Subject: Three-phase string inverter for our 400 V solar plants

We build and run solar plants on warehouse roofs and open ground. We need a wall-hung string inverter that feeds 125 kVA into a 230/400 V, 50 Hz grid, with at least 97% efficiency at full load. We expect to build 20,000 a year and want the works cost below €3,000.

Each unit takes 24 strings of up to 1,100 V and 13 A. They come in twelve pairs that see different sun, and each pair should give its best, down to 200 V. The strings plug in from below, and an electrician must be able to cut them off by hand at the inverter.

The grid cable also comes from below. It is up to 56 mm across, with four cores of up to 240 mm² on M12 lugs, plus a separate 12 mm earth wire. Leave at least 350 mm between the cable entry and the phase terminals. Connecting this cable must not expose the electronics, and the open terminal door must stand an 80 N gust at its edge. Our RS-485 line and remote stop loop arrive from below too.

It lives outdoors at -25 to 50 °C, sealed to IP66, and must give full output in air up to 45 °C. Anything that wears out in the cooling should be changed on site without opening the sealed electronics.

The limits are 1,150 mm wide, 900 mm high, 400 mm deep and 115 kg, all with the wall mounting. The mounting must carry four times the weight. Four people or a hoist will lift it.

Our own switchgear works will make it. It can't cast anything longer than 600 mm, and its welding cell has time for only one welded assembly per inverter.

**Design reasoning**

**Heat on one side, weather kept off the other**

I start with the currents and the heat. 125 kVA at 230 V a phase is 125,000 / (3 × 230) = 181 A. A pair of strings brings 2 × 13 = 26 A, so I size each tracker for 30 A. At 97% efficiency I may lose 3.9 kW. My loss budget is about 3 kW: three bridge modules at 460 W and four boost modules at 180 W make 2.1 kW, and the rest comes mostly from the chokes.

Blowing outside air through the electronics is the cheapest cooling, but it can't be IP66. A sealed box with still air outside needs no fans. At roughly 6 W/m²K and 30 K of rise, though, 3 kW wants about 17 m² of fins. In 2 mm sheet those weigh 17 / 2 × 0.002 × 2,700 = 46 kg, which would take the inverter past 115 kg. So I split the inverter at a back plate. In front lies a sealed chamber, and behind it a duct 154 mm deep with forced air. The heat sink has 72 fins of 340 × 120 mm, which is 5.9 m² counting both sides. If the fans move about 550 m³/h, 3 kW warms the air by 3,000 / (0.153 × 1.1 × 1,005) = 18 K. That flow needs a test.

The chokes get the same treatment. They sit potted in finned boxes on the rear of the back plate, out in the moving air. A partition gives the output chokes a duct and a fan of their own, while four fans serve the heat sink and then the boost chokes.

All five duct fans ride on one tray. After two screws it slides out to the left, and a blind-mating plug parts by itself. Two small fans inside the chamber stir the air so that the boards' remaining heat reaches the walls.

**Twelve pairs in, one heavy cable out**

Separate tracking means twelve boost stages, each with its own choke. They charge a split link of up to 1,100 V, so each half sees 550 V on film capacitors rated for 600 V. Three-level bridge legs use the middle of that link, which keeps switching loss down and helps the efficiency target.

For cutting off the strings I compare twelve small switches with four larger ones. A gloved hand needs 55 mm from a knob's axis to the next connector. Twelve knobs in a row, each with a column of its four connectors beside it, would take 12 × 110 = 1,320 mm, and the floor is 888 mm wide. Four six-pole rotary isolators fit at 160 mm pitch, each breaking both poles of three trackers.

The grid terminals could go under the chamber. With 92 mm feet, a 680 mm housing and 350 mm for the cores, that comes to 1,122 mm, well over the 900 allowed. I put them in a box on the right wall instead. The cable rises about 440 mm from the entry plate to the phase studs. The studs are brass posts moulded into a block that closes the window to the chamber, so the installer can connect the grid without opening the electronics. Inside, tinned copper bars of 22 × 4 mm carry 181 A at 2.1 A/mm².

The terminal door gets a stay. I design it for 100 N at the edge, 232 mm from the hinge. The stay acts on a lever of only 28 mm, so it carries 100 × 232 / 28 = 830 N. Through its eye the 3 mm link has 35 mm² left, which gives 23 MPa.

A gust can also blow the door shut, and the friction of two wave washers is no match for that. So the slot in the door's rail has a 4 mm notch at its open end, square to the stay. The electrician opens the door fully and pushes the stay into the notch, which holds it both ways. Beyond the notch the 3 mm rail is 6.5 mm deep, with a section of 19 mm² and a modulus of 21 mm³. If it carried the whole load there, 7.2 mm off its middle, it would see 830 / 19 + 830 × 7.2 / 21 = 330 MPa (yield 355).

**One weld, and no casting over 600 mm**

The housing is too long to cast in this works. A deep-drawn tub would need a large tool, which works against the cost aim. I punch the wall as a flat 2 mm strip, wrap it round four corners, and weld it to a 3 mm back plate and a 3 mm front flange. That uses up the single welded assembly. Blind clinch nuts and standoffs go into the flat blanks first, so the screws for feet, rails and boards don't pierce the sealed chamber. The material is 5052 aluminium, which welds and bends well.

The other metal housings and supports, which need bosses or ears, are die-cast in A380: terminal box, door, feet, rails and choke boxes. The longest is the door at 516 mm. At 20,000 a year the dies pay, and a folded terminal box would have asked for a second weld. The two boost choke boxes are identical, so one die serves both.

The cover is a drawn pan with eight dimples that bottom on the flange. They stop the 5 mm foam gasket at 3.5 mm, a 30% squeeze. The heat sink and cast boxes seal with 3 mm silicone cord in 2.4 mm grooves.

Shroud, partition, fan tray and board carrier are blanked and folded sheet. Parts that hold live conductors are moulded in flame-retardant PBT, and flat gaskets are die-cut. I buy the power modules, capacitors, relays, sensors, fans, isolators, connectors and fasteners.

**Hanging and lifting a hundred kilos**

Cast rails at the rear corners carry four pegs, which drop into open slots on a wall bracket. Four times 102 kg is 4.0 kN, or 1.0 kN a peg if all four share it evenly. A full-width 6 mm steel bracket would weigh about 12 kg. Two uprights and a thin tie bar weigh about 2 kg, because each arm has its own wall bolt and the middle carries almost nothing. Two screws lock the pegs in.

The upper rails have grips and M12 threads for lifting eyes, and the feet double as handles. The feet are 92 mm high because the data glands hang 64 mm below the floor.

**Building it from the back plate forward**

The tub is welded, coated and leak-tested first. Heat sink and potted chokes go on from behind, then feet, rails, connectors and wired isolators. The terminal box follows.

Inside, the lower power boards go in with their modules pressed on, and the modules are screwed down through holes in the boards. The heavy leads are laid while everything is in view. Upper boards, bars, carrier, control and supply boards and capacitor cradles close the stack. Shroud, fan tray, entry plate, door and cover come last.

**Against the brief**

- **Size:** met, at 1,020 × 794 × 361 mm with bracket and badge, against 1,150 × 900 × 400 mm.
- **Mass:** met, at about 102 kg for pieces, bracket and wiring, of the 115 kg allowed.
- **125 kVA, 97% efficiency and tracking down to 200 V:** to be tested. The loss budget gives about 97.7%.
- **Strings:** met, with 24 pairs of connectors, twelve trackers and four isolators. All are rated for 1,100 V, the connectors for 30 A against a string's 13 A and the isolators for 40 A against a pair's 26 A.
- **Full output at 45 °C:** to be tested. I estimate 110 to 135 °C in the output chokes with 850 V on the link, but 175 °C at 1,100 V. A thermistor cuts the output from 140 °C. I take 1,100 V as a string's voltage unloaded at -25 °C. In 45 °C air its cells are at least 70 K warmer, which costs about 0.25% a kelvin, and at work it gives some 85% of the rest: 1,100 × (1 − 0.0025 × 70) × 0.85 = 770 V. The link needs no more than that for full output.
- **-25 to 50 °C and IP66:** to be tested. The terminal door's free corners may lift about 0.55 mm of their 2 mm squeeze.
- **Grid cable:** met, with nothing to spare at the entry, where the fitted rubber cone's neck is 56 mm wide. Over 400 mm remain from the rubber cone's tip to the phase studs, where 350 are asked for. The four cores' M12 studs stand 44 mm apart, and the 12 mm earth wire has a cone of its own with a 14 mm neck.
- **Door in a gust:** to be tested both ways. 80 N puts 80 × 232 / 28 = 660 N on the notch, which I reckoned for 830 N. The stay must first be pushed into it: outside the notch, only the friction of two wave washers resists a gust that blows the door shut.
- **Data and remote stop:** met for the entry from below, with two glands. But taking off the data cap opens a window in the chamber's floor: may that be a dry-weather job, with the inverter made dead first? If not, the data terminals need a sealed box of their own.
- **Cooling parts changed from outside:** met for the five duct fans, missed for the two stirring fans. Sealed air can only be stirred from within: may these two be changed with the cover off, in dry weather, after the grid is switched off, the isolators are opened and the strings are unplugged, in that order, and the link has discharged? The tray also needs 770 mm free on the left.
- **Four times the weight:** to be tested. I estimate 290 MPa in the bracket (yield 355) and 120 in the rails (yield 160). That leaves the bracket room for 22% more load, and the terminal box makes the right side heavier, so the worst peg's load has to be worked out first.
- **Lifting:** two grips and two feet give four people a hold, and two M12 threads serve a hoist. The threads' strength is to be tested.
- **Casting length and one welded assembly:** met, at 516 mm of 600 and with the housing as the only weldment.
- **Cost:** not costed. The wrapped housing, the shared choke box and the light bracket serve it, but don't show that it stays below €3,000. Bought parts, material, tools and labour have to be priced before release.

Two electrical needs are missed. The plugs between link and auxiliary supply work at 1,100 V on their wide pin spacing alone, far above their catalogue rating. Screw terminals like the strings' must replace them, spaced for 1,100 V. That takes room on both boards, and I have yet to work out where the terminals and their tracks can go. The grid-side surge arresters have no fuses of their own and rely on their disconnectors and the plant's breaker. Each phase's arrester needs a fuse ahead of it, of the size its maker allows. That size and a place on the AC board have to be worked out.

The model below has neither yet. Link terminals and arrester fuses must be in it before I release it.

design.py (build123d, millimetres) builds the pieces and their assembly, and ends with product, the parts list, where each made piece names the folder of its shop programs. Its other words: bodies: what moves as one, the first standing still; joins: how the copies of a body hold; joints: a tree, each at 0 in the pose drawn; after: joints that move first; holds_by: the pair that keeps a setting, or hand, or load; stops: copies that meet at the end of a range; loops: pins that close a linkage; cables: drawn only; order: each copy with the way it comes from, and how far; show: about six seconds of the product at work; comes_out: pulls right out; along: threaded on before the wire is fixed; yearly: how many are made in a year; spec: the ratings, loads, sizes and flows of such a product; drives: what moves each axis; tools: tool points with their payload; harnesses: wires and cables with their ends, holds and runs, cut to length. Part 1 of 6:

FILE: design.py
"""Three-phase solar string inverter, 125 kW: a sealed chamber in front, an air duct behind it, an AC box on the right."""

import math
from functools import cache

from build123d import *


def grid(columns, rows):
    return [(a, b) for b in rows for a in columns]


def both(*values):
    """Each value on both sides of zero."""
    return sorted({side * v for v in values for side in (-1, 1)})


def row(count, pitch, middle=0):
    return [middle + (k - (count - 1) / 2) * pitch for k in range(count)]


def around(centres, points):
    return [(a + u, b + v) for a, b in centres for u, v in points]


def seen_from(origin, points):
    return [(p[0] - origin[0], p[1] - origin[1], *p[2:]) for p in points]


def numbered(name, count, first=1):
    return [f"{name}{k}" for k in range(first, first + count)]


# ---------------------------------------------------------------- sizes

# Fasteners
CLEAR = {3: 3.4, 4: 4.5, 5: 5.5, 6: 6.6, 8: 9}
BLIND_NUT = {5: (6.4, 9.5, 10), 6: (8.8, 11, 11)}  # shank, body, height
SCREW_RING_CORD, SCREW_RING_GROOVE, STANDOFF_HEAD = 1, (1.35, 0.8), (9.5, 2.5)  # an O-ring under a screw's head, and its groove's width and depth
STANDOFF_D, STANDOFF_HOLE, STANDOFF_L, SHORT_STANDOFF_L = 7.1, BLIND_NUT[5][0], 14, 12
SPACER_L, SHORT_SPACER_L, LONG_SPACER_L, STRIP_SPACER_L, CARRIER_SPACER_L = 55, 25, 80, 35, 18
RIVET_HOLE, CLINCH_BITE, STUD_CHAMFER, TAPPING_PILOT, FAN_SCREW_HOLE = 4.1, 0.08, 1, 2.3, 5
WASHER = {4: (4.3, 9, 0.8), 5: (5.3, 10, 1), 6: (6.4, 12, 1.6), 12: (13, 24, 2.5)}
CONE_WASHER = {6: (6.4, 14, 1.5), 8: (8.4, 18, 2), 12: (13, 29, 3)}  # bore, outside, thickness pressed flat
DRAFT, MOULD_DRAFT, SEAT_DRAFT, CAST_R, RIB_R = 1.5, 1, 0.6, 0.8, 1.5
GROOVE_W, GROOVE_D, SEAL_D = 5, 2.4, 3
FLAT_GASKET_T, FLAT_GASKET_GAP, PLATE_GASKET_W, CONE_BITE = 3, 2, 3.6, 0.3

# Cover
MID_Z = 432
COVER_W, COVER_H, COVER_R, COVER_RIM, COVER_T, COVER_EDGE_R = 932, 724, 50, 22, 2, 6
COVER_SCREWS = grid(both(0, 360), both(330)) + grid(both(435), [0])
DIMPLE_D, DIMPLE_FLOOR_D, DIMPLE_H = 21, 13, 3.5
COVER_GASKET_INSET, COVER_GASKET_R, COVER_GASKET_W, COVER_GASKET_T = 49, 18, 8, 5
LIGHT_Z, LIGHT_SIZE, LIGHT_R, LIGHT_LINE, LIGHT_BRIDGE, LIGHT_BRIDGE_OFFSET = 612, 35, 7, 3.4, 3.5, 4
LIGHT_PLATE, LIGHT_PLATE_T, LIGHT_POST_H = (72, 48), 2, 11
LIGHT_POSTS = grid(both(28), [0])
BADGE, BADGE_T, BADGE_Z = (100, 22), 1, 250
LABEL, LABEL_TAB, LABEL_T, LABEL_Y, LABEL_Z = (120, 314), (40, 34), 0.25, 112, 559

# Housing
CASE_W, CASE_H, CASE_R, WALL_T, BACK_Y = 888, 680, 55, 2, 180
BACK_T, FLANGE_T, FLANGE_W, WALL_SEAM = 3, 3, 35, 0.2
CASE_X, FLOOR_Z, FLANGE_Y, DECK_Y = CASE_W / 2, MID_Z - CASE_H / 2, COVER_T + DIMPLE_H, BACK_Y - BACK_T
MOUTH_Y = FLANGE_Y + FLANGE_T
BREATHER_AT, M12_HOLE, M16_HOLE, M25_HOLE = (150, 168), 12.3, 16.3, 25.3
EARTH_SCREWS = grid([110, 150], [165])

# Side rails: outlines and features as (y, z)
RAIL_X, RAIL_DEPTH, RAIL_T, RAIL_FLANGE, RAIL_FLANGE_T, RAIL_FLANGE_ROOT, RAIL_SCREW_X = 442, 12, 4.5, 34, 5, 5.1, 419
UPPER_RAIL = [(179, 514, 0), (212, 514, 5), (217, 574, 6), (335, 576, 5), (335, 614, 5), (266, 613, 14), (266, 733, 10), (179, 733, 0)]
LOWER_RAIL = [(179, 130, 0), (214, 143, 8), (218, 274, 18), (338, 274, 5), (338, 299, 5), (322, 299, 2), (322, 314, 6), (258, 320, 20), (179, 320, 0)]
UPPER_RAIL_SCREWS, LOWER_RAIL_SCREWS = (530, 615, 700), (160, 215, 270)
GRIP_AT, GRIP, GRIP_DEPTH, GRIP_T, GRIP_RIBS, GRIP_RIB_PITCH = (228, 660), (44, 102, 14), 16, 3, 9, 8
EYE_AT, EYE_THREAD, LOCK_AT = (219, 722), 12, (321, 590)
RIGHT_RAIL, RIGHT_GRIP_AT, RIGHT_EYE_AT = [*UPPER_RAIL[:4], (335, 756, 14), (179, 756, 0)], (297, 682), (219, 745)  # grip behind the AC box, eye above it
UPPER_RAILS = {-1: (UPPER_RAIL, GRIP_AT, EYE_AT), 1: (RIGHT_RAIL, RIGHT_GRIP_AT, RIGHT_EYE_AT)}  # left and right
EYE_BOSS, EYE_DEPTH, LOCK_BOSS_D, LOCK_HOLE = (19, 21, 2), 18, 11, 7
PEG_Y, UPPER_PEG_Z, LOWER_PEG_Z, PEG_D, PEG_L, PEG_BOSS_D, PEG_RIB_T = 303, 598, 296, 13, 28, 15, 4.5

# Wall bracket, for four times the inverter's weight
WALL_Y, PLATE_T, PLATE_X, PLATE_W, PLATE_R, PLATE_BEND_R = 360, 6, 373, 34, 4, 9
TAB_PLAY, TAB_Y, TAB_Z, PEG_SEAT, PEG_LEAD_IN = 3, 288, (-20, 14), 6.2, 3
TAB_X = RAIL_X - RAIL_DEPTH - TAB_PLAY
WALL_SLOT, WALL_BOLT_X, TIE_Z, TIE_L, TIE_H, TIE_D, TIE_T = (18, 11), 390, 445, 778, 30, 12, 2
TIE_SCREWS, TIE_SLOT = row(2, 16, PLATE_X), 8

# Feet: outline and window as (y, z)
FOOT_X, FOOT_W, FOOT_Y, FOOT_NOSE, FOOT_CHAMFER = 402, 32, (49, 276), 9, 15
FOOT_OUTLINE = [(48, 0, 3), (73, 0, 3), (75, 25, 10), (256, 25, 6), (258, 0, 3), (276, 0, 3), (276, 62, 6), (260, FLOOR_Z, 6), (48, FLOOR_Z, 3)]
FOOT_WINDOW = [(86, 37, 10), (256, 37, 10), (256, 60, 6), (242, 71, 6), (86, 71, 10)]
FOOT_RIB_AT, FOOT_SHOULDER_Z = (253, 54), 80
FOOT_T, FOOT_ROOF, FOOT_NOSE_CORE, FOOT_CORES = 3, 3.5, (52, 60, 70.5), [((261, 273), 23), ((85, 254.5), 34)]
FOOT_ARCH = [(73, 24, 2), (83, 30, 2), (83, 74, 13), (243, 74, 8), (260, 62, 8), (256.5, 26, 2), (273, 26, 2), (273, 61, 3), (259, 86.5, 3), (73, 86.5, 2)]
FOOT_FLANGE_X, FOOT_FLANGE_Y, FOOT_FLANGE_T, FOOT_FLANGE_ROOT, FOOT_SCREWS = 366, (60, BACK_Y), 5, 5.2, grid([378], [72, 116, 160])
FOOT_SADDLE, FOOT_SADDLE_T, FOOT_SADDLE_YS, FOOT_HOLE = (1, 16), 4, row(5, 27, 123), 7  # the holes' play lets the saddle be pushed home
FOOT_RUN_OUT = (20, 44)  # the flange tapers into the overhanging arch

# Data box, under the housing
DATA_AT, DATA_BOX, DATA_DEPTH, DATA_T = (239, 78), (100, 76, 7), 35, 2.5
DATA_GLANDS = grid(both(24), [-14])
DATA_FLANGE, DATA_FLANGE_T, DATA_WINDOW = (130, 86, 8), 3, (76, 52, 6)
DATA_SCREWS, DATA_POSTS, DATA_BOARD = grid(both(57), both(22)), grid(both(46), both(37)), (108, 90)

# DC connectors and isolators, in the floor
SWITCH_XS, SWITCH_Y, SWITCH_BODY, SWITCH_DECKS = row(4, 160, -100), 140, (50, 46, 88), row(3, 18, 60)
SWITCH_NECK, SWITCH_SPINDLE, SWITCH_SQUARE, SWITCH_THROW, SWITCH_KEY = 11, 24, 6, 90, (3, 20)
SWITCH_INLETS, SWITCH_OUTLETS, SWITCH_MOUTH_D, SWITCH_MOUTH_L = row(4, 10), both(12), 6, 4
KNOB_D, KNOB_SKIRT, KNOB_H, KNOB_BAR, KNOB_T, KNOB_GAP = 46, 13, 30, 12, 2, 1
PV_PITCH, PV_ROWS, PV_THREAD_L, KNOB_ROOM = 25, row(4, 26, 125), 14, 55  # from a knob's axis to the next connectors, for a gloved hand
DC_RING_WINDOW, DC_RING_WALL, DC_RING_L, DC_RING_Y, DC_RING_SCREWS, EAR_T = (32, 44, 5), 8, 20, 105, grid(both(12), [-19]), 3

# Heat sink and power modules
STAGE_X, SINK_Z, SINK, SINK_BASE = -90, 392, (570, 340), 13
FIN_T, FIN_H, FIN_PITCH, FIN_COUNT = 1, 120, 8, 72
SINK_SEAL, TAP_DEPTH = (558, 328, 12), 8.5
SINK_SCREWS = grid(row(5, 120), both(152)) + grid(both(268), both(0, 100))
HALF_PITCH, BOOST_XS = 280, both(58)
HALF_XS = row(2, HALF_PITCH, STAGE_X)
LEG_AT, LEG_WINDOW = grid(row(3, 175, STAGE_X), [284]), (514, 72)
LEG_BASE, LEG_HOLES, LEG_TERMINALS = (122, 62), grid(both(55), both(25)), grid(both(68.5), both(11))  # module 17
BOOST_Z, BOOST_WINDOW, BOOST_BASE, BOOST_HOLES = 500, (514, 56), (107.5, 45), grid(both(46.5), [0])
BOOST_AT = around(grid(HALF_XS, [BOOST_Z]), grid(BOOST_XS, [0]))
MODULE_H, MODULE_EAR, MODULE_R, MODULE_TAP_DEPTH, PASTE_T = 17, 5, 3, 9.5, 0.1
MODULE_SEATS = {LEG_AT[0][1] - SINK_Z: (510, 70, 25), BOOST_Z - SINK_Z: (524, 68, 25)}  # one paste layer deep

# Chokes: core and winding are (outside, bore, height), room is (width, height, corner radius, depth), fin is (root, height); leads rise from each coil at these two places
CHOKE = {
    "boost": dict(core=(62, 32, 36), winding=(72, 15, 50), room=(234, 157, 38, 59), at=grid(HALF_XS, [667]), coils=grid(row(3, 77), row(2, 77)),
                  screw_columns=both(0, 72), screw_rows=both(32), fins=row(16, 12), fin=(3.2, 22), window=(214, 137, 30), leads=grid(both(12), [-18])),
    "output": dict(core=(102, 57, 60), winding=(120, 27, 82), room=(128, 381, 62, 91), at=[(292, 520)], coils=grid([0], row(3, 126)),
                   screw_columns=[0], screw_rows=both(0, 120), fins=row(9, 12), fin=(5, 44), window=(92, 345, 44), leads=grid(both(26), [25])),
}
WINDINGS = {  # of the chokes and of the supply's transformer
    "boost": dict(turns=56, strands=2, wire=2, amps=30),
    "output": dict(turns=22, strands=12, wire=2.2, amps=181),
    "filter": dict(turns=3, strands=12, wire=2.2, amps=181),
    "primary": dict(turns=24, wire=0.7, amps=1.5, volts=160),  # each half
    "auxiliary": dict(turns=4, wire=0.4, amps=0.1, volts=27),
    "secondary": dict(turns=6, strands=6, wire=0.9, amps=14, volts=40),
}
GRID_HZ, BOOST_HZ, SUPPLY_HZ = 50, 24000, 65000  # the bridge switches at 20 kHz
CHOKE_WALL, CHOKE_FLANGE, CHOKE_FLANGE_T, CHOKE_SCREW_OFFSET, CHOKE_SEAL_OFFSET = 3.5, 20, 4.5, 7, 15
CHOKE_PAD_T, POTTING_LEVEL, WINDING_GAP = 1, 5, 4  # the turns lie 3 under the potting, 8 from the back plate
SPIGOT_T, SPIGOT_H, SPIGOT_GAP = 2.4, 14, 2
PROBE, PROBE_AT = (2.5, 14, 14), around(CHOKE["output"]["coils"][-1:], [(0, 38)])  # a thermistor on the uppermost output core, between its first turn and its last

# Air duct
SHROUD_X, SHROUD_Y, SHROUD_Z, SHEET_T, SHROUD_FOOT = 385, 336, (122, 770), 1.5, 20
SHROUD_SCREWS = grid(both(396), row(5, 145, 440))
VENT, VENT_XS, VENT_YS = (9, 60), row(45, 16), row(2, 66, 255)
PARTITION_X, PARTITION_Z, PARTITION_FOOT, PARTITION_RIVETS = 200, (198, 764), 24, grid([214], row(4, 170, 481))
BAFFLE_Z, BAFFLE_H = 226, 25
FIN_BAFFLE_AT, FIN_BAFFLE_FOOT, FIN_BAFFLE_PLAY, FIN_BAFFLE_HOLES = around(CHOKE["output"]["at"], grid([0], both(125))), 22, 2, grid([-45, 65], [13])
FIN_BAFFLE_RIVETS = around(FIN_BAFFLE_AT, FIN_BAFFLE_HOLES)
TRAY_X, TRAY_Y, TRAY_Z, TRAY_W, TRAY_T, TRAY_NOSE_R = 365, 272, 152, 104, 2.5, 8
HATCH_TOP, HATCH_PULL, HATCH_OPENING_Z, HATCH_SCREWS = 222, 14, (146, 195), grid(row(2, 64, TRAY_Y), [205])
HATCH_NOTCH, HATCH_NOTCH_Z = 5, (160, 180)  # passes the fans' loom as the tray is drawn
GUIDE_L, GUIDE_T, GUIDE_LIP, GUIDE_PLAY, GUIDE_FOOT, GUIDE_HOLES = 748, 2, 5.3, 0.8, 24, grid(row(3, 300), [138])
FAN_XS = row(4, 142, STAGE_X) + [292]
FAN = {"duct": (92, 38, 82.5), "stirring": (80, 25, 71.5)}  # frame, depth, hole pitch
PLUG, PLUG_SCREWS, FAN_GLAND_AT = (20, 36, 16), both(11), (328, 196)
PLUG_NOSE, PLUG_NOSE_L, PLUG_LEAD_IN, PLUG_GAP, FAN_CABLE_D = (14, 8, 2), 9, 1.6, 1, 8.3
SOCKET_X, SOCKET_BRACKET, SOCKET_BRACKET_T, SOCKET_BRACKET_Z, SOCKET_BRACKET_SCREWS = 376, (28, 114), 3, (TRAY_Z, 198), grid([358], row(2, 24, 176))
SOCKET_FLOAT, FLOAT_BUSH, FLOAT_FLANGE = 1.5, (3, 4.5, 3.2), (11, 0.8)  # each way; the bush's bore, outside and length

# Boards: size, middle as (x, z), holes from the middle
BOARD_T, SMALL_BOARD_T, BOARD_HOLE, LIGHT_HOLE, POWER_HOLE, DRIVER_HOLE = 2, 1.6, 4.3, 3.2, 6.4, 10.5
POWER_Y = DECK_Y - STANDOFF_L  # rear face of the power boards
UPPER_Y, AC_Y = POWER_Y - BOARD_T - SPACER_L, POWER_Y - SPACER_L
POST_COLUMNS, LANES = both(0, 125), row(6, 44)
POST_XS = [x + u for x in HALF_XS for u in POST_COLUMNS]
INVERTER_BOARD, INVERTER_AT, INVERTER_TOP_ROW = (556, 242), (STAGE_X, 328), 442
INPUT_BOARD, INPUT_AT, INPUT_HOLES = (276, 130), grid(HALF_XS, [272]), grid(POST_COLUMNS, [-70, 57])
BOOST_BOARD, BOOST_BOARD_Z, BOOST_BOARD_HOLES = (276, 118), 513, grid(POST_COLUMNS, both(52))
BOOST_BOARD_AT = grid(HALF_XS, [BOOST_BOARD_Z])
AC_BOARD, AC_AT, AC_HOLES, PHASE_XS = (202, 426), (297, 418), grid(both(93), [-204, -68, 68, 257]), row(3, 62)
INVERTER_APRON, INPUT_APRON, AC_APRON = -13, -21, 53  # how much further these boards reach, down or up
AC_NOTCH = ((56, 110), (216, 244), 5)  # lets a ratchet reach the posts' screws
CONTROL_BOARD, CONTROL_AT, CONTROL_HOLES = (240, 110), (0, BOOST_BOARD_Z), grid(both(0, 112), both(42))
SUPPLY_BOARD, SUPPLY_AT, SUPPLY_HOLES = (180, 110), (-215, BOOST_BOARD_Z), grid(both(82), both(42)) + [(18, -39)]
CARRIER, CARRIER_AT, CARRIER_LIP = (556, 134), (STAGE_X, BOOST_BOARD_Z), 12
STIR_XS, STIR_BRACKET, STIR_AXIS, STIR_RIVETS = (-338, 152), (26, 86, 91), 48, grid([-15], both(28))

# Heavy parts, terminals and sockets on the boards: sizes, and places from the board's middle
TAP, TAP_H, TERMINAL, TERMINAL_H, MODULE_LID = 13, 14, 10, 12, 14.5
LUG_L, LUG_D, LUG_T, RING_LUG_L, RING_LUG_D, RING_LUG_T = 38, 14, 3, 21, 7.5, 1
RING_LUG_BORE, FEED_LUG_TURNS = 5.7, (7, 15, 15, 15, 15, -15)  # the chokes' lugs point toward their leads' lanes
FILM_CAP, ARRESTER = (40, 26, 37), (36, 14, 40)

STRING_TERMINALS, CHOKE_TERMINALS = around(grid(LANES, [-53]), grid(both(10), [0])), around(grid(LANES, [8]), [(11, 0)])
STRING_SENSOR, STRING_SENSORS = (22, 22, 14), around(grid(LANES, [13]), [(-9, 0)])
ARC_SENSOR, ARC_WINDOW, ARC_SENSORS = (22, 9, 27), 13, around(STRING_TERMINALS[::2], [(0, -27)])
INPUT_CAP, INPUT_CAPS, DC_ARRESTERS = (40, 28, 50), grid(LANES, [-14]), grid(LANES, [-37]) + [(-43, 53)]
RETURN_AT, PILLAR_FLATS, PILLAR_STUD, PILLAR_TAP_DEPTH, PILLAR_RELIEF, INPUT_SOCKET = (6, 38), 14, 11, 16, (4.6, 1.6), (100, 57)

BOOST_MODULES = grid(BOOST_XS, [BOOST_Z - BOOST_BOARD_Z])
STAGE_XS, GATE_OFFSET, BOOST_PIN_Y, LEG_PIN_Y, MODULE_PITCH = row(3, 30, -12), 15, 18, 27, 3.2  # the modules' pins
BOOST_FILMS, SWITCH_TERMINALS = around(BOOST_MODULES, grid(both(21), [0])), around(BOOST_MODULES, grid(STAGE_XS, [31]))
BOOST_SOCKET = (108, 51)

LEGS = seen_from(INVERTER_AT, LEG_AT)
LEG_FILMS, LEG_TAPS = around(LEGS, grid(both(23), [0])), around(LEGS, [(72, -44)])
GATE_DRIVER, GATE_DRIVERS, INVERTER_SOCKET = (45.5, 31, 13), around(LEGS, grid([-54, 26], [-47])), (-50, -114)
LINK_CAP, LINK_ROW, LINK_BANK, LINK_SOCKET = (40, 35, 80), 53, grid(row(5, 44), both(21)), (-256, 90)
LINK_CAPS = around(grid(row(2, HALF_PITCH), [LINK_ROW]), LINK_BANK)
STRAP, STRAP_AT, STRAP_HOLES = (24, 52, 3), around(grid(HALF_XS, [452]), grid(both(44), [0])), grid([0], both(15))

FUSE, FUSE_AT, SWITCH_SINK, SWITCH_SINK_AT, RECTIFIER_SINK, RECTIFIER_SINK_AT = (10.3, 85), (-64, 0), (35, 13, 38), (-28, -7), (50, 13, 63), (44, 47)
TRANSFORMER, TRANSFORMER_AT, TRANSFORMER_AXIS = (52, 54), (23, 2), 20  # its core stands 7.5 from the pins of either side and 8 or more from other bare metal
ETD, ETD_LEG, ETD_WINDOW, ETD_GAP = (48.7, 16.4, 24.7), 16.3, (37, 18.1), 1.2  # ETD core 49
BOBBIN_BORE, BOBBIN_TUBE, BOBBIN_FLANGE, BOBBIN_L, BOBBIN_ROOM = 17, 19.4, 35.7, 35, 32  # ETD bobbin 49
PIN_RAIL, PIN_RAIL_Z, PIN_ROWS, PIN_PITCH = (45, 52), (1.5, 5.5), 40.64, 5.08
PIN_HOLE, PIN_BITE, PIN_SEAT, PIN_COLLAR, PIN_BARB = 1.1, 0.01, 4.3, 1.9, 1.2
COILS = {  # radii and ends, from the bobbin outward
    "Primary winding": (9.7, 10.7, both(10.8)), "Winding barrier": (10.7, 11, both(14.7)), "Secondary winding": (11, 13.3, both(10)), "Middle barrier": (13.3, 13.6, both(14.7)),
    "Outer primary winding": (13.6, 14.6, both(10.8)), "Outer barrier": (14.6, 14.9, both(14.7)), "Auxiliary winding": (14.9, 15.5, both(4)), "Outer wrap": (15.5, 15.8, both(14.7))}
SUPPLY_SOCKETS = {"link": (-80, -14), "control": (83, 0), "duct fans": (52, -48), "stirring 1": (8, -48), "stirring 2": (28, -48)}

AC_IN_TAPS, AC_OUT_TAPS, NEUTRAL_TERMINAL, AC_SOCKET = grid(PHASE_XS, [-192]), grid([83], [160, 195, 125]), (72, 256), (-32, -78)
PHASE_SENSOR, PHASE_SENSORS, FILTER_CAP, FILTER_CAPS = (36, 32, 24), grid(PHASE_XS, [-156]), (57, 35, 50), grid(PHASE_XS, [-116])
RELAY, RELAYS, AC_ARRESTERS = (45, 50, 48), grid(PHASE_XS, [-38, 16]), grid([-42, 20, 68], [60]) + [(-62, 256)]
LEAK_SENSOR, LEAK_WINDOW, LEAK_AXIS, LEAK_SENSOR_AT, LEAK_SCREWS, LEAK_SOCKET = (90, 16, 52), (66, 30, 9), 14, (326, 337), grid(both(52), [0]), (79, -80)  # on the back plate
STAR_TAP, MIDDLE_TAP = (-31, -146), (262, LINK_ROW)  # on the AC board and the inverter board
RING_AT, RING_CORE, RING_EYE, RING_COIL_R, RING_COIL_L, RING_BUILD, RING_STEP, RING_TURNS = (8, 148), (90, 56, 30), (29, 30), 33.5, 36, 6, 2, (90, 210, 330)
RING_BASE_D, RING_BASE_T, RING_FENCE_T, RING_BOSS = 122, 2.5, 2.8, (10, 17, 3.9)  # the boss: diameter, height, pilot hole

CONTROL_SOCKETS = {"supply": (-112, 0), "boost 1": (-52, 47), "boost 2": (-22, 47), "light": (-80, 47), "input 1": (-70, -47), "input 2": (-40, -47),
                   "inverter": (45, -47), "data": (88, -47), "ac": (112, 10), "choke": (8, 47)}
DATA_SOCKET, LIGHT_SOCKET = (-24, -36), (0, 0)
PIN_L, PIN_PLAY, PRESS_FIT_BITE = 3.2, 0.3, 0.08
PINS = {  # the thick solder pins and the modules' press-fit pins: their hole, and their places, pole by pole
    "tap": (1.6, [grid(row(4, 3.2), row(4, 3.2))]),
    "terminal": (2, [grid(both(3.5), both(3.5))]),
    "arrester": (1.8, [grid([x], both(2.5)) for x in both(11)]),
    "string sensor": (2.2, [grid([x], [-8, -4]) for x in both(6.5)]),
    "link capacitor": (1.6, [grid([x], both(10.2)) for x in both(17.5)]),
    "arc sensor": (1.1, [[(x, 0)] for x in both(3.81)]),
    "leg module": (1.2, [[at] for at in around(grid([-38, -23, -8, 2, 42], [-LEG_PIN_Y]), grid(row(2, MODULE_PITCH), [0])) + [(24, -LEG_PIN_Y)]]),
    "boost module": (1.3, [*[grid(row(4, MODULE_PITCH, x), row(2, MODULE_PITCH, -BOOST_PIN_Y)) for x in both(18)], *[grid(row(3, MODULE_PITCH, x), [BOOST_PIN_Y]) for x in STAGE_XS],
                           *[[(x, BOOST_PIN_Y)] for pair in [*[stage + GATE_OFFSET for stage in STAGE_XS], 48] for x in row(2, MODULE_PITCH, pair)]]),
    "phase sensor": (2.8, [grid(row(5, 5, -5), [y]) for y in both(12)]),
    "relay": (3.2, [grid(row(5, 5.5, -4), [y]) for y in both(15)]),
    "winding": (9.5, [[(0, y)] for y in both(15)]),
    "fuse": (1.6, [grid([x], both(2)) for x in both(FUSE[1] / 2 - 5)]),
    "transformer": (1.4, [*[[(-PIN_ROWS / 2, k * PIN_PITCH)] for k in (4.5, 2.5, -2.5, -3.5)], *[grid([PIN_ROWS / 2], row(3, PIN_PITCH, k * PIN_PITCH)) for k in (3.5, -3.5)]]),
    "rectifier sink": (2.6, [grid(both(12.7), [1.25 - RECTIFIER_SINK[1] / 2])]),
}
BAR_W, BAR_T, BAR_X, BAR_SHIFTS = 22, 4, 424, (0, 0, -11)
BAR_EYE, BAR_SLOT = 11, (10, 7.5)  # a bar floats 1.5 on its post and 2 along its tap, so that it strains neither

# What holds the link capacitors and the cables
CRADLE, CRADLE_T, CRADLE_EAR, CRADLE_CUP, CRADLE_VENT = (2 * POST_COLUMNS[-1], 92), 2.5, 14, (1.6, 12), 22
CRADLE_PLAY, CRADLE_PAD = 1.5, (30, 19, 3)  # a soldered capacitor's top strays 1.1; the pads are squeezed to 2
LINK_Z, CRADLE_Y = INVERTER_AT[1] + LINK_ROW, UPPER_Y - BOARD_T - SHORT_SPACER_L
CRADLE_SEAT = CRADLE_Y - POWER_Y + BOARD_T + LONG_SPACER_L  # its upper ears reach back to the long spacers
CRADLE_AT, CRADLE_ROWS = grid(HALF_XS, [LINK_Z]), (INPUT_AT[0][1] + INPUT_HOLES[-1][1], INVERTER_TOP_ROW)
CRADLE_CUPS = [(x, 0) for x, y in LINK_BANK if y > 0]
CRADLE_BRIDGE = (30, 6, 2.2)  # a bar over each vent, for a cable tie
CLIP_HOLE, CLIP_BASE, LEAD_CLIP, CLIP_STRIP = 4.8, 2, (6, 6), (544, 14, 2)
PHASE_D, RISER_Y, RISER_XS, FALLER_Y, FALLER_XS = 12, 122, row(3, -16, 254), 142, row(3, 20, LEAK_SENSOR_AT[0])
RUN_PITCH, RUN_T, RUN_WALL, RUN_EAR, RUN_BOSS_D, RUN_SPACER_L = 15, 2.5, 2.4, 13, 6.6, 30  # the trough of the first two legs' leads
RUN_ZS, RUN_STARTS, RUN_END, RUN_POSTS = row(2, RUN_PITCH, 232.5), (-83, 92), 188, grid([-56, 70, 156], [202])
RUN_LID, RUN_LID_T, RUN_LID_SCREWS = ((-90, RUN_END), (209, 256)), 1.5, grid(row(3, 88, 50), [214.5]) + grid([116, 166], [250.5])
RUN_SEAT_Y = POWER_Y - BOARD_T - RUN_SPACER_L
RUN_Y = RUN_SEAT_Y - RUN_T - PHASE_D / 2
COMB_AT, COMB_SCREWS, COMB_BASE, COMB_WALL = grid([292], [455, 575]), grid(both(88), [0]), (190, 20, 2.5), (140, 3, 50)
RISER_COMB_AT, RISER_COMB_SCREWS, RISER_COMB_BASE_L, RISER_COMB_L = (RISER_XS[1], 298), grid(both(36), [0]), 84, 58
TIE_MOUNT, TIE_MOUNT_FLOOR, TIE_MOUNT_AT = (22, 15, 8), 2.5, grid([AC_AT[0] + x for x, _ in [*AC_IN_TAPS, STAR_TAP]], [212])  # for the leads of 50 mm2
ANCHOR, ANCHOR_REACH, TIE_EYE, ANCHOR_SPACER_L = (21, 10, 2), 12, (2, 5.2), 40  # the bundle lies this far from an anchor's screw
DECK_ANCHORS = {"boost 1": (-90, 604, 180), "boost 2": (190, 612, 180), "choke": (214, 712, -90), "neutral": (396, 712, -90), "strings": (250, 150, -90)}  # x, z, and the way that each points
CONTROL_ANCHORS = {"light": (3, 0), "boost and choke": (5, 90), "inverter at control": (1, -90), "ac at control": (2, 180)}  # the control board's hole, and the way
TRAY_ANCHORS = grid([x - 53 for x in FAN_XS] + [FAN_XS[-1] + 53], [-37.5])
FAN_SOCKET, FAN_SOCKET_MOUTH, FAN_SOCKET_AXIS, FAN_SOCKETS = (29, 16, 36), (26.2, 13.2, 12), 12, grid([x - 65 for x in FAN_XS], [-12])

# AC box and door, seen from the right: u runs back, v up, w out from the housing
BOX_Y, BOX_Z, BOX, BOX_DEPTH, BOX_DRAFT = 143, 458, (210, 506, 22), 101, 1
BOX_T, BOX_FLOOR, BOSS_D, BOSS_U, BOSS_DRAFT = 3.5, 4, 10, 88, 2.5
BOX_SCREWS, BOX_SEAL, BOX_SEAL_AT = grid([-73, 13], [*row(4, 118, -23), 238.5]), (130, 458, 16), (-33, 17)
BOX_WINDOW, BOX_WINDOW_AT = (116, 40, 8), (-31, 186)
DOOR_LAP, DOOR_T, DOOR_LIP, DOOR_GAP = 5, 2.5, 2, 6.5
DOOR_LAND, DOOR_GASKET_W, DOOR_GASKET_T = 11.5, 9, 6.5
DOOR_W = BOX_DEPTH + DOOR_GAP  # the door's inner face
DOOR_SCREW_V = 60  # the upper screw's pillar stands below the barrel of a 240 mm2 lug on L1
DOOR_SCREWS, DOOR_RECESS, DOOR_OPEN = grid([-BOSS_U], both(DOOR_SCREW_V)), 6, 100
DOOR_RIB_US, DOOR_RIB_VS, DOOR_RIB_T, DOOR_RIB_H, DOOR_SPINE_H = both(70), both(DOOR_SCREW_V, 117, 174, 205, 236), 3, 6, 24
DOOR_TAP_DEPTH, SLIDE_TAP_DEPTH, BOSS_TAP_DEPTH = 13, 12, 11
BOND_AT, BOND_BOSS_H, BOND_TAP_DEPTH = (84, 0), 12, 9
HINGE_U, HINGE_W, HINGE_VS, KNUCKLE_D, KNUCKLE_L, EAR_L, HINGE_PLAY, HINGE_PIN = 122, DOOR_W - 3, both(170), 11, 24, 6, 0.2, (5, 40)
EAR_HOLE, KNUCKLE_HOLE, HINGE_PIN_SWELL = 5.2, 5, 0.08  # the pin turns in the one and is pressed into the other
POST_US, POST_V, POST_PITCH, POST_D, POST_HEX, POST_COLLAR, POST_STUD = row(4, 44, -9), 190, 44, 16, 25, 12, 32
SHORT_POST_L, POST_TAP_DEPTH, POST_RELIEF, EARTH_POST_AT = 12, 19, (9.6, 2.15), (-66, -140)
POST_GROOVE, POST_ROOT_R, POST_BED, POST_PROUD, POST_SOCKET, POST_SOCKET_H = (13, 4), 0.4, 2, 2, 32.5, 8  # the groove: diameter, and place under the collar
EDGING_US, EDGING_T, EDGING_LEG = (-30, 0), 1.5, 4
BLOCK, BLOCK_AT, BLOCK_W, BLOCK_T, BARRIER_W, SLEEVE_D = (179, 118, 6), (-9, 173), 30, 3, 84, 23
BLOCK_SCREWS, BLOCK_BOSS_W, BARRIER_V, GUARD_SCREWS, GUARD_T = grid([-53, 35], [123, 223]), 18, (134, 212), grid([-53, 35], [160]), 2
NOTCH, SLIDE_LIP, SLIDE_LIP_T, SLIDE_PLAY, SLIDE_EAR_W, SLIDE_SCREWS = (140, 91), 7, 2, 0.2, (-9, -6.5), grid(both(BOSS_U), [26])
WEB_FACE, WEB_T = 0.8, 3  # the sealing plate's web, from the box's outer face
CABLE_CONE, SMALL_CONE, CONE_W, SMALL_CONE_US = (60, 36, 26), (18, 8, 14), -53, both(51)  # hole, tip, height

# Door stay, for 100 N on the open door's edge; it folds close under the door, clear of a grid cable of 56
STAY_L, STAY_B, STAY_PIVOT, STAY_SLOT_W, STAY_V = 115, 18, (82, 82), 92, -160
STAY_T, STAY_BEND_R, STAY_SHELF, STAY_BRACKET_US = 3, 4.5, 28, (-15, 9)
STAY_HEAD, STAY_D, STAY_SHOULDER, STAY_THREAD_L = (13, 3.1), 8, 4, 9  # DIN 923 M6 x 4
WAVE_WASHER, STAY_SHIM = (8.4, 16, 0.5), (8.1, 14, 0.3)  # DIN 137 drawn flat, DIN 988
STAY_SCREW_V, STAY_BOSS_PITCH, STAY_BOSS_W, STAY_RAIL_W, STAY_RAIL_US, STAY_ENTRY = -174, 28, 63, 100, both(59), 6
STAY_NOTCH = 4, 13.5  # depth, and lean toward the hinge, which sets it square to the stay of the open door
STAY_RAIL_EDGES, STAY_EAR, STAY_RELIEF, STAY_PASS = (82, 106.5), 14, 4, (16, 8)  # the pass: its width in the door's rib, and the rib left there

# The cores of the cables between the boards, pin by pin
SUPPLY_CORES = ["+24V", "+24V", "GND", "GND", "GND", "DUCTPWM", "STIRPWM", *numbered("TACH", 7)]
DUCT_CORES = ["+24VDUCT1", *numbered("TACH", 3), "+24VDUCT2", "GND", *numbered("TACH", 2, 4), "DUCTSPEED", "GND"]
INPUT_CORES = ["+5V", "GND", "MEASURE", "ARC", *numbered("STRING", 6), "GND", "GND", *numbered("SELECT", 3), *numbered("LISTEN", 3), "TEST", "TRIP"]
BOOST_CORES = ["+24V", "GND", *numbered("BOOST", 6), "GND", "GND", *numbered("BOOSTNTC", 2)]
INVERTER_CORES = ["+15V", "+15V", "GND", "GND", "VPLUS", "VMIDDLE", "VMINUS", "HALF", *numbered("LEG", 12), "FAULT", *numbered("LEGNTC", 3)]
AC_CORES = ["+24V", "GND", "RELAY1", "RELAY2", "CURRENT2", "CURRENT1", "VFILTER2", "VFILTER1", "FAULT", "CURRENT3", "HALF", "VFILTER3",
            "VNEUTRAL", "LEAK", "VGRID2", "LEAKTEST", "VGRID1", "VGRID3"]
DATA_CORES = ["+5V", "GND", "TX", "RX", "SEND", "ALARM", "STOP", "GND"]
LIGHT_CORES = ["+5V", "GND", "BLUE", "RED"]
AC_CORES_AT_CONTROL = ["+24VAC", *AC_CORES[1:]]


def stirring_cores(k):
    return ["GND", "+24VSTIR", f"TACH{len(FAN_XS) + k}", "STIRSPEED"]


def at_control(cores, half):
    """What the control board calls the lines of the left (0) or right (1) input and boost boards."""
    names = {name: f"{name}{half + 1}" for name in ("MEASURE", "ARC")} | {"+24V": "+24VBOOST"}
    for name, count in [("BOOST", len(LANES)), ("STRING", len(LANES)), ("BOOSTNTC", len(BOOST_XS))]:
        names |= zip(numbered(name, count), numbered(name, count, 1 + half * count))
    return [names.get(core, core) for core in cores]


# ---------------------------------------------------------------- features

ACROSS = {"x": (Plane.YZ, 1), "y": (Plane.XZ, -1), "z": (Plane.XY, 1)}
CUT = Mode.SUBTRACT


def oblong(width, height, radius=0, at=((0, 0),)):
    with BuildSketch() as sketch:
        with Locations(*at):
            if radius >= min(width, height) / 2:
                SlotOverall(max(width, height), min(width, height), rotation=90 * (height > width))
            elif radius:
                RectangleRounded(width, height, radius)
            else:
                Rectangle(width, height)
    return sketch.sketch


def discs(diameter, at=((0, 0),)):
    with BuildSketch() as sketch:
        with Locations(*at):
            Circle(diameter / 2)
    return sketch.sketch


def hexagons(flats, at=((0, 0),)):
    with BuildSketch() as sketch:
        with Locations(*at):
            RegularPolygon(flats / 2, 6, major_radius=False)
    return sketch.sketch


def grown(size, by):
    """A rounded rectangle's width, height and radius, offset all round."""
    return size[0] + 2 * by, size[1] + 2 * by, size[2] + by


def band(size, width, at=((0, 0),)):
    """A closed strip about a rounded rectangle."""
    with BuildSketch() as sketch:
        add(oblong(*grown(size, width / 2), at))
        add(oblong(*grown(size, -width / 2), at), mode=CUT)
    return sketch.sketch


def outline(corners):
    """A polygon; a corner's third value is its radius."""
    with BuildSketch() as sketch:
        Polygon(*[c[:2] for c in corners], align=None)
        for a, b, radius in [c for c in corners if len(c) > 2 and c[2]]:
            fillet(sketch.vertices().sort_by_distance((a, b, 0))[0], radius)
    return sketch.sketch


def folded(points, thickness, radius=None):
    """The section of a sheet with square bends along its middle line; the inside radius is one thickness unless given."""
    points, radius = [Vector(p) for p in points], radius or thickness
    ways = [(b - a).normalized() for a, b in zip(points, points[1:])]
    sides = {1: [], -1: []}
    for point, before, after in zip(points, [Vector()] + ways, ways + [Vector()]):
        normal, turn = Vector(0, 0, 1).cross(before + after), round(before.cross(after).Z)
        for side, corners in sides.items():
            corner = point + normal * side * thickness / 2
            corners.append((corner.X, corner.Y, abs(turn) * (radius if turn == side else radius + thickness)))
    return outline(sides[-1] + sides[1][::-1])


def pad(sketch, start, end, along="z", draft=0, mode=Mode.ADD):
    """Extrudes a sketch along an axis, narrowing from start by the draft. Sketches across x are in (y, z), across y in (x, z)."""
    plane, way = ACROSS[along]
    with BuildPart() as feature:
        extrude(sketch, amount=abs(end - start), dir=(0, 0, 1), taper=draft)
        if way * (end - start) < 0:
            mirror(about=Plane.XY, mode=Mode.REPLACE)
    add(plane.offset(way * start) * feature.part, mode=mode)


def pocket(sketch, start, end, along="z", draft=0):
    pad(sketch, start, end, along, draft, CUT)


def turned(profile, mode=Mode.ADD, angle=360):
    """Revolves a profile of (r, z) about z."""
    revolve(Plane.XZ * outline(profile), Axis.Z, angle, mode=mode)


def blend(part, *levels, along="z"):
    """Rounds the inside corners where walls, ribs and bosses stand on these levels."""
    for level in levels:
        floors = part.faces().filter_by(getattr(Axis, along.upper())).filter_by(lambda face: abs(getattr(face.center(), along.upper()) - level) < 0.01)
        rims, seat, up = floors.edges(), floors[0].center(), floors[0].normal_at()
        fillet([edge for wall in part.faces() if (wall.center() - seat).dot(up) > CAST_R for edge in wall.edges() if edge in rims], CAST_R)


def blend_ends(part, along="z"):
    """Rounds the corners, along the pull, where the last rib or boss runs into its neighbours."""
    fillet([edge for edge in part.edges(Select.NEW) if abs(getattr(edge % 0.5, along.upper())) > 0.9], RIB_R)


def between(across, up, radius=0):
    """A rectangle between two values each way."""
    return oblong(abs(across[1] - across[0]), abs(up[1] - up[0]), radius, [(sum(across) / 2, sum(up) / 2)])


def other_hand(piece):
    with BuildPart() as part:
        add(piece)
        mirror(about=Plane.YZ, mode=Mode.REPLACE)
    return part.part


# ---------------------------------------------------------------- cover

def light_slots(play=0):
    """The status window: a rounded square, with two bridges that carry its middle."""
    middle = (LIGHT_SIZE - LIGHT_LINE) / 2
    with BuildSketch() as sketch:
        add(band((2 * middle, 2 * middle, LIGHT_R - LIGHT_LINE / 2), LIGHT_LINE - play))
        add(oblong(2 * LIGHT_LINE, LIGHT_BRIDGE + play, 0, [(-middle, -LIGHT_BRIDGE_OFFSET), (middle, LIGHT_BRIDGE_OFFSET)]), mode=CUT)
    return sketch.sketch


def cover_form(depth):
    """What lies behind the cover's surface at this depth under its outer face."""
    swell = depth * math.tan(math.atan2(DIMPLE_H, (DIMPLE_D - DIMPLE_FLOOR_D) / 2) / 2)
    with BuildPart() as part:
        pad(oblong(*grown((COVER_W, COVER_H, COVER_R), -depth)), -depth, -COVER_RIM)
        fillet(part.edges().group_by(Axis.Z)[-1], COVER_EDGE_R - depth)
        with Locations(*[(x, y, -depth - DIMPLE_H / 2) for x, y in COVER_SCREWS]):
            Cone(DIMPLE_FLOOR_D / 2 + swell, DIMPLE_D / 2 + swell, DIMPLE_H, mode=CUT)
    return part.part


def make_cover():
    """A drawn pan, its face at z = 0. The dimples bottom on the flange and limit the gasket's squeeze."""
    with BuildPart() as part:
        add(cover_form(0))
        add(cover_form(COVER_T), mode=CUT)
        pocket(discs(CLEAR[6], COVER_SCREWS), 0, -COVER_RIM)
        pocket(Pos(0, LIGHT_Z - MID_Z) * light_slots(), 0, -COVER_T)
    return part.part


def make_cover_gasket():
    """Closed-cell foam inside the ring of screws, at its free thickness."""
    with BuildPart() as part:
        pad(band((COVER_W - 2 * COVER_GASKET_INSET, COVER_H - 2 * COVER_GASKET_INSET, COVER_GASKET_R), COVER_GASKET_W), 0, -COVER_GASKET_T)
    return part.part

def make_light_guide():
    with BuildPart() as part:
        pad(oblong(*LIGHT_PLATE, 5), 0, -LIGHT_PLATE_T, draft=MOULD_DRAFT)
        pad(light_slots(0.2), 0, COVER_T, draft=MOULD_DRAFT)
        pad(discs(6.4, LIGHT_POSTS), -LIGHT_PLATE_T, -LIGHT_POST_H, draft=MOULD_DRAFT)
        blend(part, -LIGHT_PLATE_T)
        pocket(discs(TAPPING_PILOT + 0.1, LIGHT_POSTS), -LIGHT_POST_H, -LIGHT_PLATE_T, draft=SEAT_DRAFT)
    return part.part


def make_badge():
    with BuildPart() as part:
        pad(oblong(*BADGE, 2), 0, BADGE_T)
    return part.part


def make_rating_label():
    with BuildPart() as part:
        pad(oblong(*LABEL, 3), 0, LABEL_T)
        pad(oblong(LABEL_TAB[0], 2 * LABEL_TAB[1], 3, [((LABEL_TAB[0] - LABEL[0]) / 2, -LABEL[1] / 2)]), 0, LABEL_T)
    return part.part


# ---------------------------------------------------------------- housing

CASE_INSIDE = grown((CASE_W, CASE_H, CASE_R), -WALL_T)
SWITCH_AT = grid(SWITCH_XS, [SWITCH_Y])
PV_BLOCK = [(KNOB_ROOM + k * PV_PITCH, y) for k in range(3) for y in PV_ROWS]  # tracker by tracker: two plus, two minus
PV_LAST_BLOCK = [(KNOB_ROOM + (2 * k + n) * PV_PITCH, y) for k in range(3) for y in PV_ROWS[2:] for n in range(2)]  # in two rows, behind the data box
PV_AT = around(grid(SWITCH_XS[:-1], [0]), PV_BLOCK) + around(grid(SWITCH_XS[-1:], [0]), PV_LAST_BLOCK)
PV_PLUS_AT, PV_MINUS_AT = ([at for k, at in enumerate(PV_AT) if k // 2 % 2 == pole] for pole in range(2))
FOOT_SCREW_AT = [(side * x, y) for side in (-1, 1) for x, y in FOOT_SCREWS]
RAIL_SCREW_AT = grid(both(RAIL_SCREW_X), UPPER_RAIL_SCREWS + LOWER_RAIL_SCREWS)
INPUT_POSTS, INVERTER_POSTS = around(INPUT_AT, INPUT_HOLES), grid(POST_XS, [INVERTER_TOP_ROW])
BOOST_POSTS, AC_POSTS = around(BOOST_BOARD_AT, BOOST_BOARD_HOLES), around([AC_AT], AC_HOLES)
COMB_POSTS = around(COMB_AT, COMB_SCREWS) + around([RISER_COMB_AT], RISER_COMB_SCREWS)
DECK_POSTS = [(x, z) for x, z, _ in DECK_ANCHORS.values()]
BACK_POSTS = INPUT_POSTS + INVERTER_POSTS + BOOST_POSTS + AC_POSTS + COMB_POSTS + RUN_POSTS + around([LEAK_SENSOR_AT], LEAK_SCREWS) + TIE_MOUNT_AT + DECK_POSTS
DC_RING_AT = grid(SWITCH_XS, [DC_RING_Y])
FLOOR_POSTS = around([DATA_AT], DATA_POSTS) + around(DC_RING_AT, DC_RING_SCREWS)


def choke_screws(kind):
    choke = CHOKE[kind]
    width, height, _ = grown(choke["room"], CHOKE_SCREW_OFFSET)
    return grid(choke["screw_columns"], both(height / 2)) + grid(both(width / 2), choke["screw_rows"])


def isolator_hole():
    """Its two notches keep the isolator from turning."""
    with BuildSketch() as sketch:
        add([discs(M16_HOLE), oblong(*SWITCH_KEY, 0.5)])
    return sketch.sketch


def make_housing_wall():
    """One strip, punched flat, wrapped round four corners and welded at the top."""
    floor, side = (-CASE_H / 2, -CASE_H / 2 + WALL_T), (CASE_X - WALL_T, CASE_X)
    box = [(BOX_Y, BOX_Z - MID_Z)]
    with BuildPart() as part:
        pad(band(grown(CASE_INSIDE, WALL_T / 2), WALL_T), MOUTH_Y, BACK_Y, "y")
        pocket(oblong(WALL_SEAM, 4 * WALL_T, 0, [(0, CASE_H / 2)]), MOUTH_Y, BACK_Y, "y")
        pocket(discs(M12_HOLE, PV_AT), *floor)
        with Locations(*SWITCH_AT):
            pocket(isolator_hole(), *floor)
        pocket(discs(BLIND_NUT[6][0], FOOT_SCREW_AT), *floor)
        pocket(oblong(*DATA_WINDOW, [DATA_AT]), *floor)
        pocket(discs(BLIND_NUT[5][0], around([DATA_AT], DATA_SCREWS)), *floor)
        pocket(discs(STANDOFF_HOLE, FLOOR_POSTS), *floor)
        pocket(discs(M12_HOLE, seen_from((0, MID_Z), [BREATHER_AT])), -side[0], -side[1], "x")  # gland hole M12
        pocket(discs(BLIND_NUT[6][0], around(box, BOX_SCREWS) + seen_from((0, MID_Z), EARTH_SCREWS)), *side, "x")
        pocket(oblong(*BOX_WINDOW, around(box, [BOX_WINDOW_AT])), *side, "x")
        pocket(discs(CLEAR[8], around(box, [EARTH_POST_AT])), *side, "x")
    return part.part


def make_housing_flange():
    with BuildPart() as part:
        pad(band(grown(CASE_INSIDE, WALL_T - FLANGE_W / 2), FLANGE_W), 0, FLANGE_T)
        pocket(discs(BLIND_NUT[6][0], COVER_SCREWS), 0, FLANGE_T)
    return part.part


def make_back_plate():
    """The wall between the sealed chamber and the air duct."""
    def here(points):
        return seen_from((0, MID_Z), points)

    with BuildPart() as part:
        pad(oblong(*CASE_INSIDE), 0, BACK_T)
        pocket(oblong(*LEG_WINDOW, 4, here([LEG_AT[1]])), 0, BACK_T)
        pocket(oblong(*BOOST_WINDOW, 4, here([(STAGE_X, BOOST_Z)])), 0, BACK_T)
        pocket(discs(CLEAR[5], here(around([(STAGE_X, SINK_Z)], SINK_SCREWS))), 0, BACK_T)
        for kind, choke in CHOKE.items():
            pocket(oblong(*choke["window"], here(choke["at"])), 0, BACK_T)
            pocket(discs(CLEAR[5], here(around(choke["at"], choke_screws(kind)))), 0, BACK_T)
        pocket(discs(STANDOFF_HOLE, here(BACK_POSTS)), 0, BACK_T)
        pocket(discs(BLIND_NUT[5][0], here(SHROUD_SCREWS + GUIDE_HOLES + SOCKET_BRACKET_SCREWS)), 0, BACK_T)
        pocket(discs(BLIND_NUT[6][0], here(RAIL_SCREW_AT)), 0, BACK_T)
        pocket(discs(M16_HOLE, here([FAN_GLAND_AT])), 0, BACK_T)  # gland hole M16
    return part.part


def rail_body(corners, peg_z, screws):
    """A cast channel, smooth outside, with a flange for the back plate and a peg for the wall bracket, whose boss a rib ties to the flange.
    Its origin is on the outer face, level with the peg."""
    face, peg = outline(seen_from((BACK_Y, peg_z), corners)), [(PEG_Y - BACK_Y, 0)]
    with BuildSketch() as hollow:
        add(face)
        offset(amount=-RAIL_T)
        split(bisect_by=Plane.YZ.offset(RAIL_FLANGE_ROOT))
        add([between((0, peg[0][0]), both(PEG_RIB_T / 2)), discs(PEG_BOSS_D, peg)], mode=CUT)
        fillet(hollow.vertices().filter_by(lambda corner: abs(abs(corner.Y) - PEG_RIB_T / 2) < 0.01), 2 * RIB_R)
    with BuildPart() as part:
        pad(face, -RAIL_DEPTH, 0, "x", DRAFT)
        pocket(hollow.sketch, -RAIL_DEPTH, -RAIL_T, "x", 2 * DRAFT)
        pad(between(both(RAIL_FLANGE_ROOT), (min(screws) - peg_z - 11, max(screws) - peg_z + 11)), -RAIL_DEPTH, -RAIL_FLANGE, "x", SEAT_DRAFT)
        split(bisect_by=Plane.XZ, keep=Keep.BOTTOM)
        seats = [(RAIL_SCREW_X - RAIL_X, z - peg_z) for z in screws]
        pocket(discs(CLEAR[6], seats), 0, RAIL_FLANGE_T, "y")
        blend(part, -RAIL_T, along="x")
        pad(discs(PEG_D - 0.4, peg), -RAIL_DEPTH, -PEG_L, "x", DRAFT)
        pocket(discs(6, peg), -PEG_L, -RAIL_T - 1, "x", 2 * DRAFT)
    return part.part


@cache
def upper_rail(hand):
    """With a grip, a thread for a lifting eye and one for the lock screw; both are built as the right one lies."""
    corners, *places = UPPER_RAILS[hand]
    grip, eye, lock = ([p] for p in seen_from((BACK_Y, UPPER_PEG_Z), [*places, LOCK_AT]))
    with BuildPart() as part:
        add(rail_body(corners, UPPER_PEG_Z, UPPER_RAIL_SCREWS))
        pad(oblong(*grown(GRIP, GRIP_T), grip), -RAIL_T, -GRIP_DEPTH, "x", DRAFT)
        pad(oblong(*EYE_BOSS, eye), -RAIL_T, -EYE_DEPTH, "x", DRAFT)
        pad(discs(LOCK_BOSS_D, lock), -RAIL_T, -RAIL_DEPTH, "x", DRAFT)
        blend(part, -RAIL_T, along="x")
        pocket(oblong(*GRIP, grip), 0, -EYE_DEPTH, "x", DRAFT)
        ribs = around(grip, grid([GRIP[0] / 2 - 1], row(GRIP_RIBS, GRIP_RIB_PITCH)))
        pad(discs(4.5, ribs), -GRIP_DEPTH, -2 * GRIP_T, "x", DRAFT)  # finger ribs
        pocket(discs(EYE_THREAD, eye), 0, -EYE_DEPTH, "x")  # M12 for a lifting eye
        pocket(discs(5, lock), 0, -RAIL_DEPTH, "x")  # M5
    return part.part


def make_upper_rail_right():
    return upper_rail(1)


def make_upper_rail_left():
    return other_hand(upper_rail(-1))


@cache
def make_lower_rail_right():
    return rail_body(LOWER_RAIL, LOWER_PEG_Z, LOWER_RAIL_SCREWS)


def make_lower_rail_left():
    return other_hand(make_lower_rail_right())


def foot_shoulder(drop=0):
    """What the slope along the foot's top takes away, as (x, z)."""
    return outline([(FOOT_W - FOOT_CHAMFER, FLOOR_Z - drop), (FOOT_W, FOOT_SHOULDER_Z - drop), (FOOT_W, FLOOR_Z - drop)])


def foot_hollows():
    """In the legs and the handle, open below, and in the arch over the window, open to the inner side."""
    across, (tip, cheek, heel) = (FOOT_T, FOOT_W - FOOT_T), FOOT_NOSE_CORE
    with BuildPart() as below:
        pad(outline([(across[0], cheek, 3), (FOOT_W / 2, tip, 8), (across[1], cheek, 3), (across[1], heel, 2.5), (across[0], heel, 2.5)]), 0, FLOOR_Z - FOOT_ROOF, draft=MOULD_DRAFT)
        for ends, top in FOOT_CORES:
            pad(between(across, ends, 3), 0, top, draft=DRAFT)
        pocket(foot_shoulder(FOOT_ROOF), *FOOT_Y, "y")
        fillet(below.faces().filter_by(lambda face: face.normal_at().Z > 0.5).edges(), CAST_R)
    with BuildPart() as arch:
        pad(outline(FOOT_ARCH), 0, across[1], "x", DRAFT)
        pocket(foot_shoulder(FOOT_ROOF), *FOOT_Y, "y")
        fillet(arch.faces().filter_by(lambda face: face.normal_at().X > 0.5).edges(), CAST_R)
    return below.part, arch.part
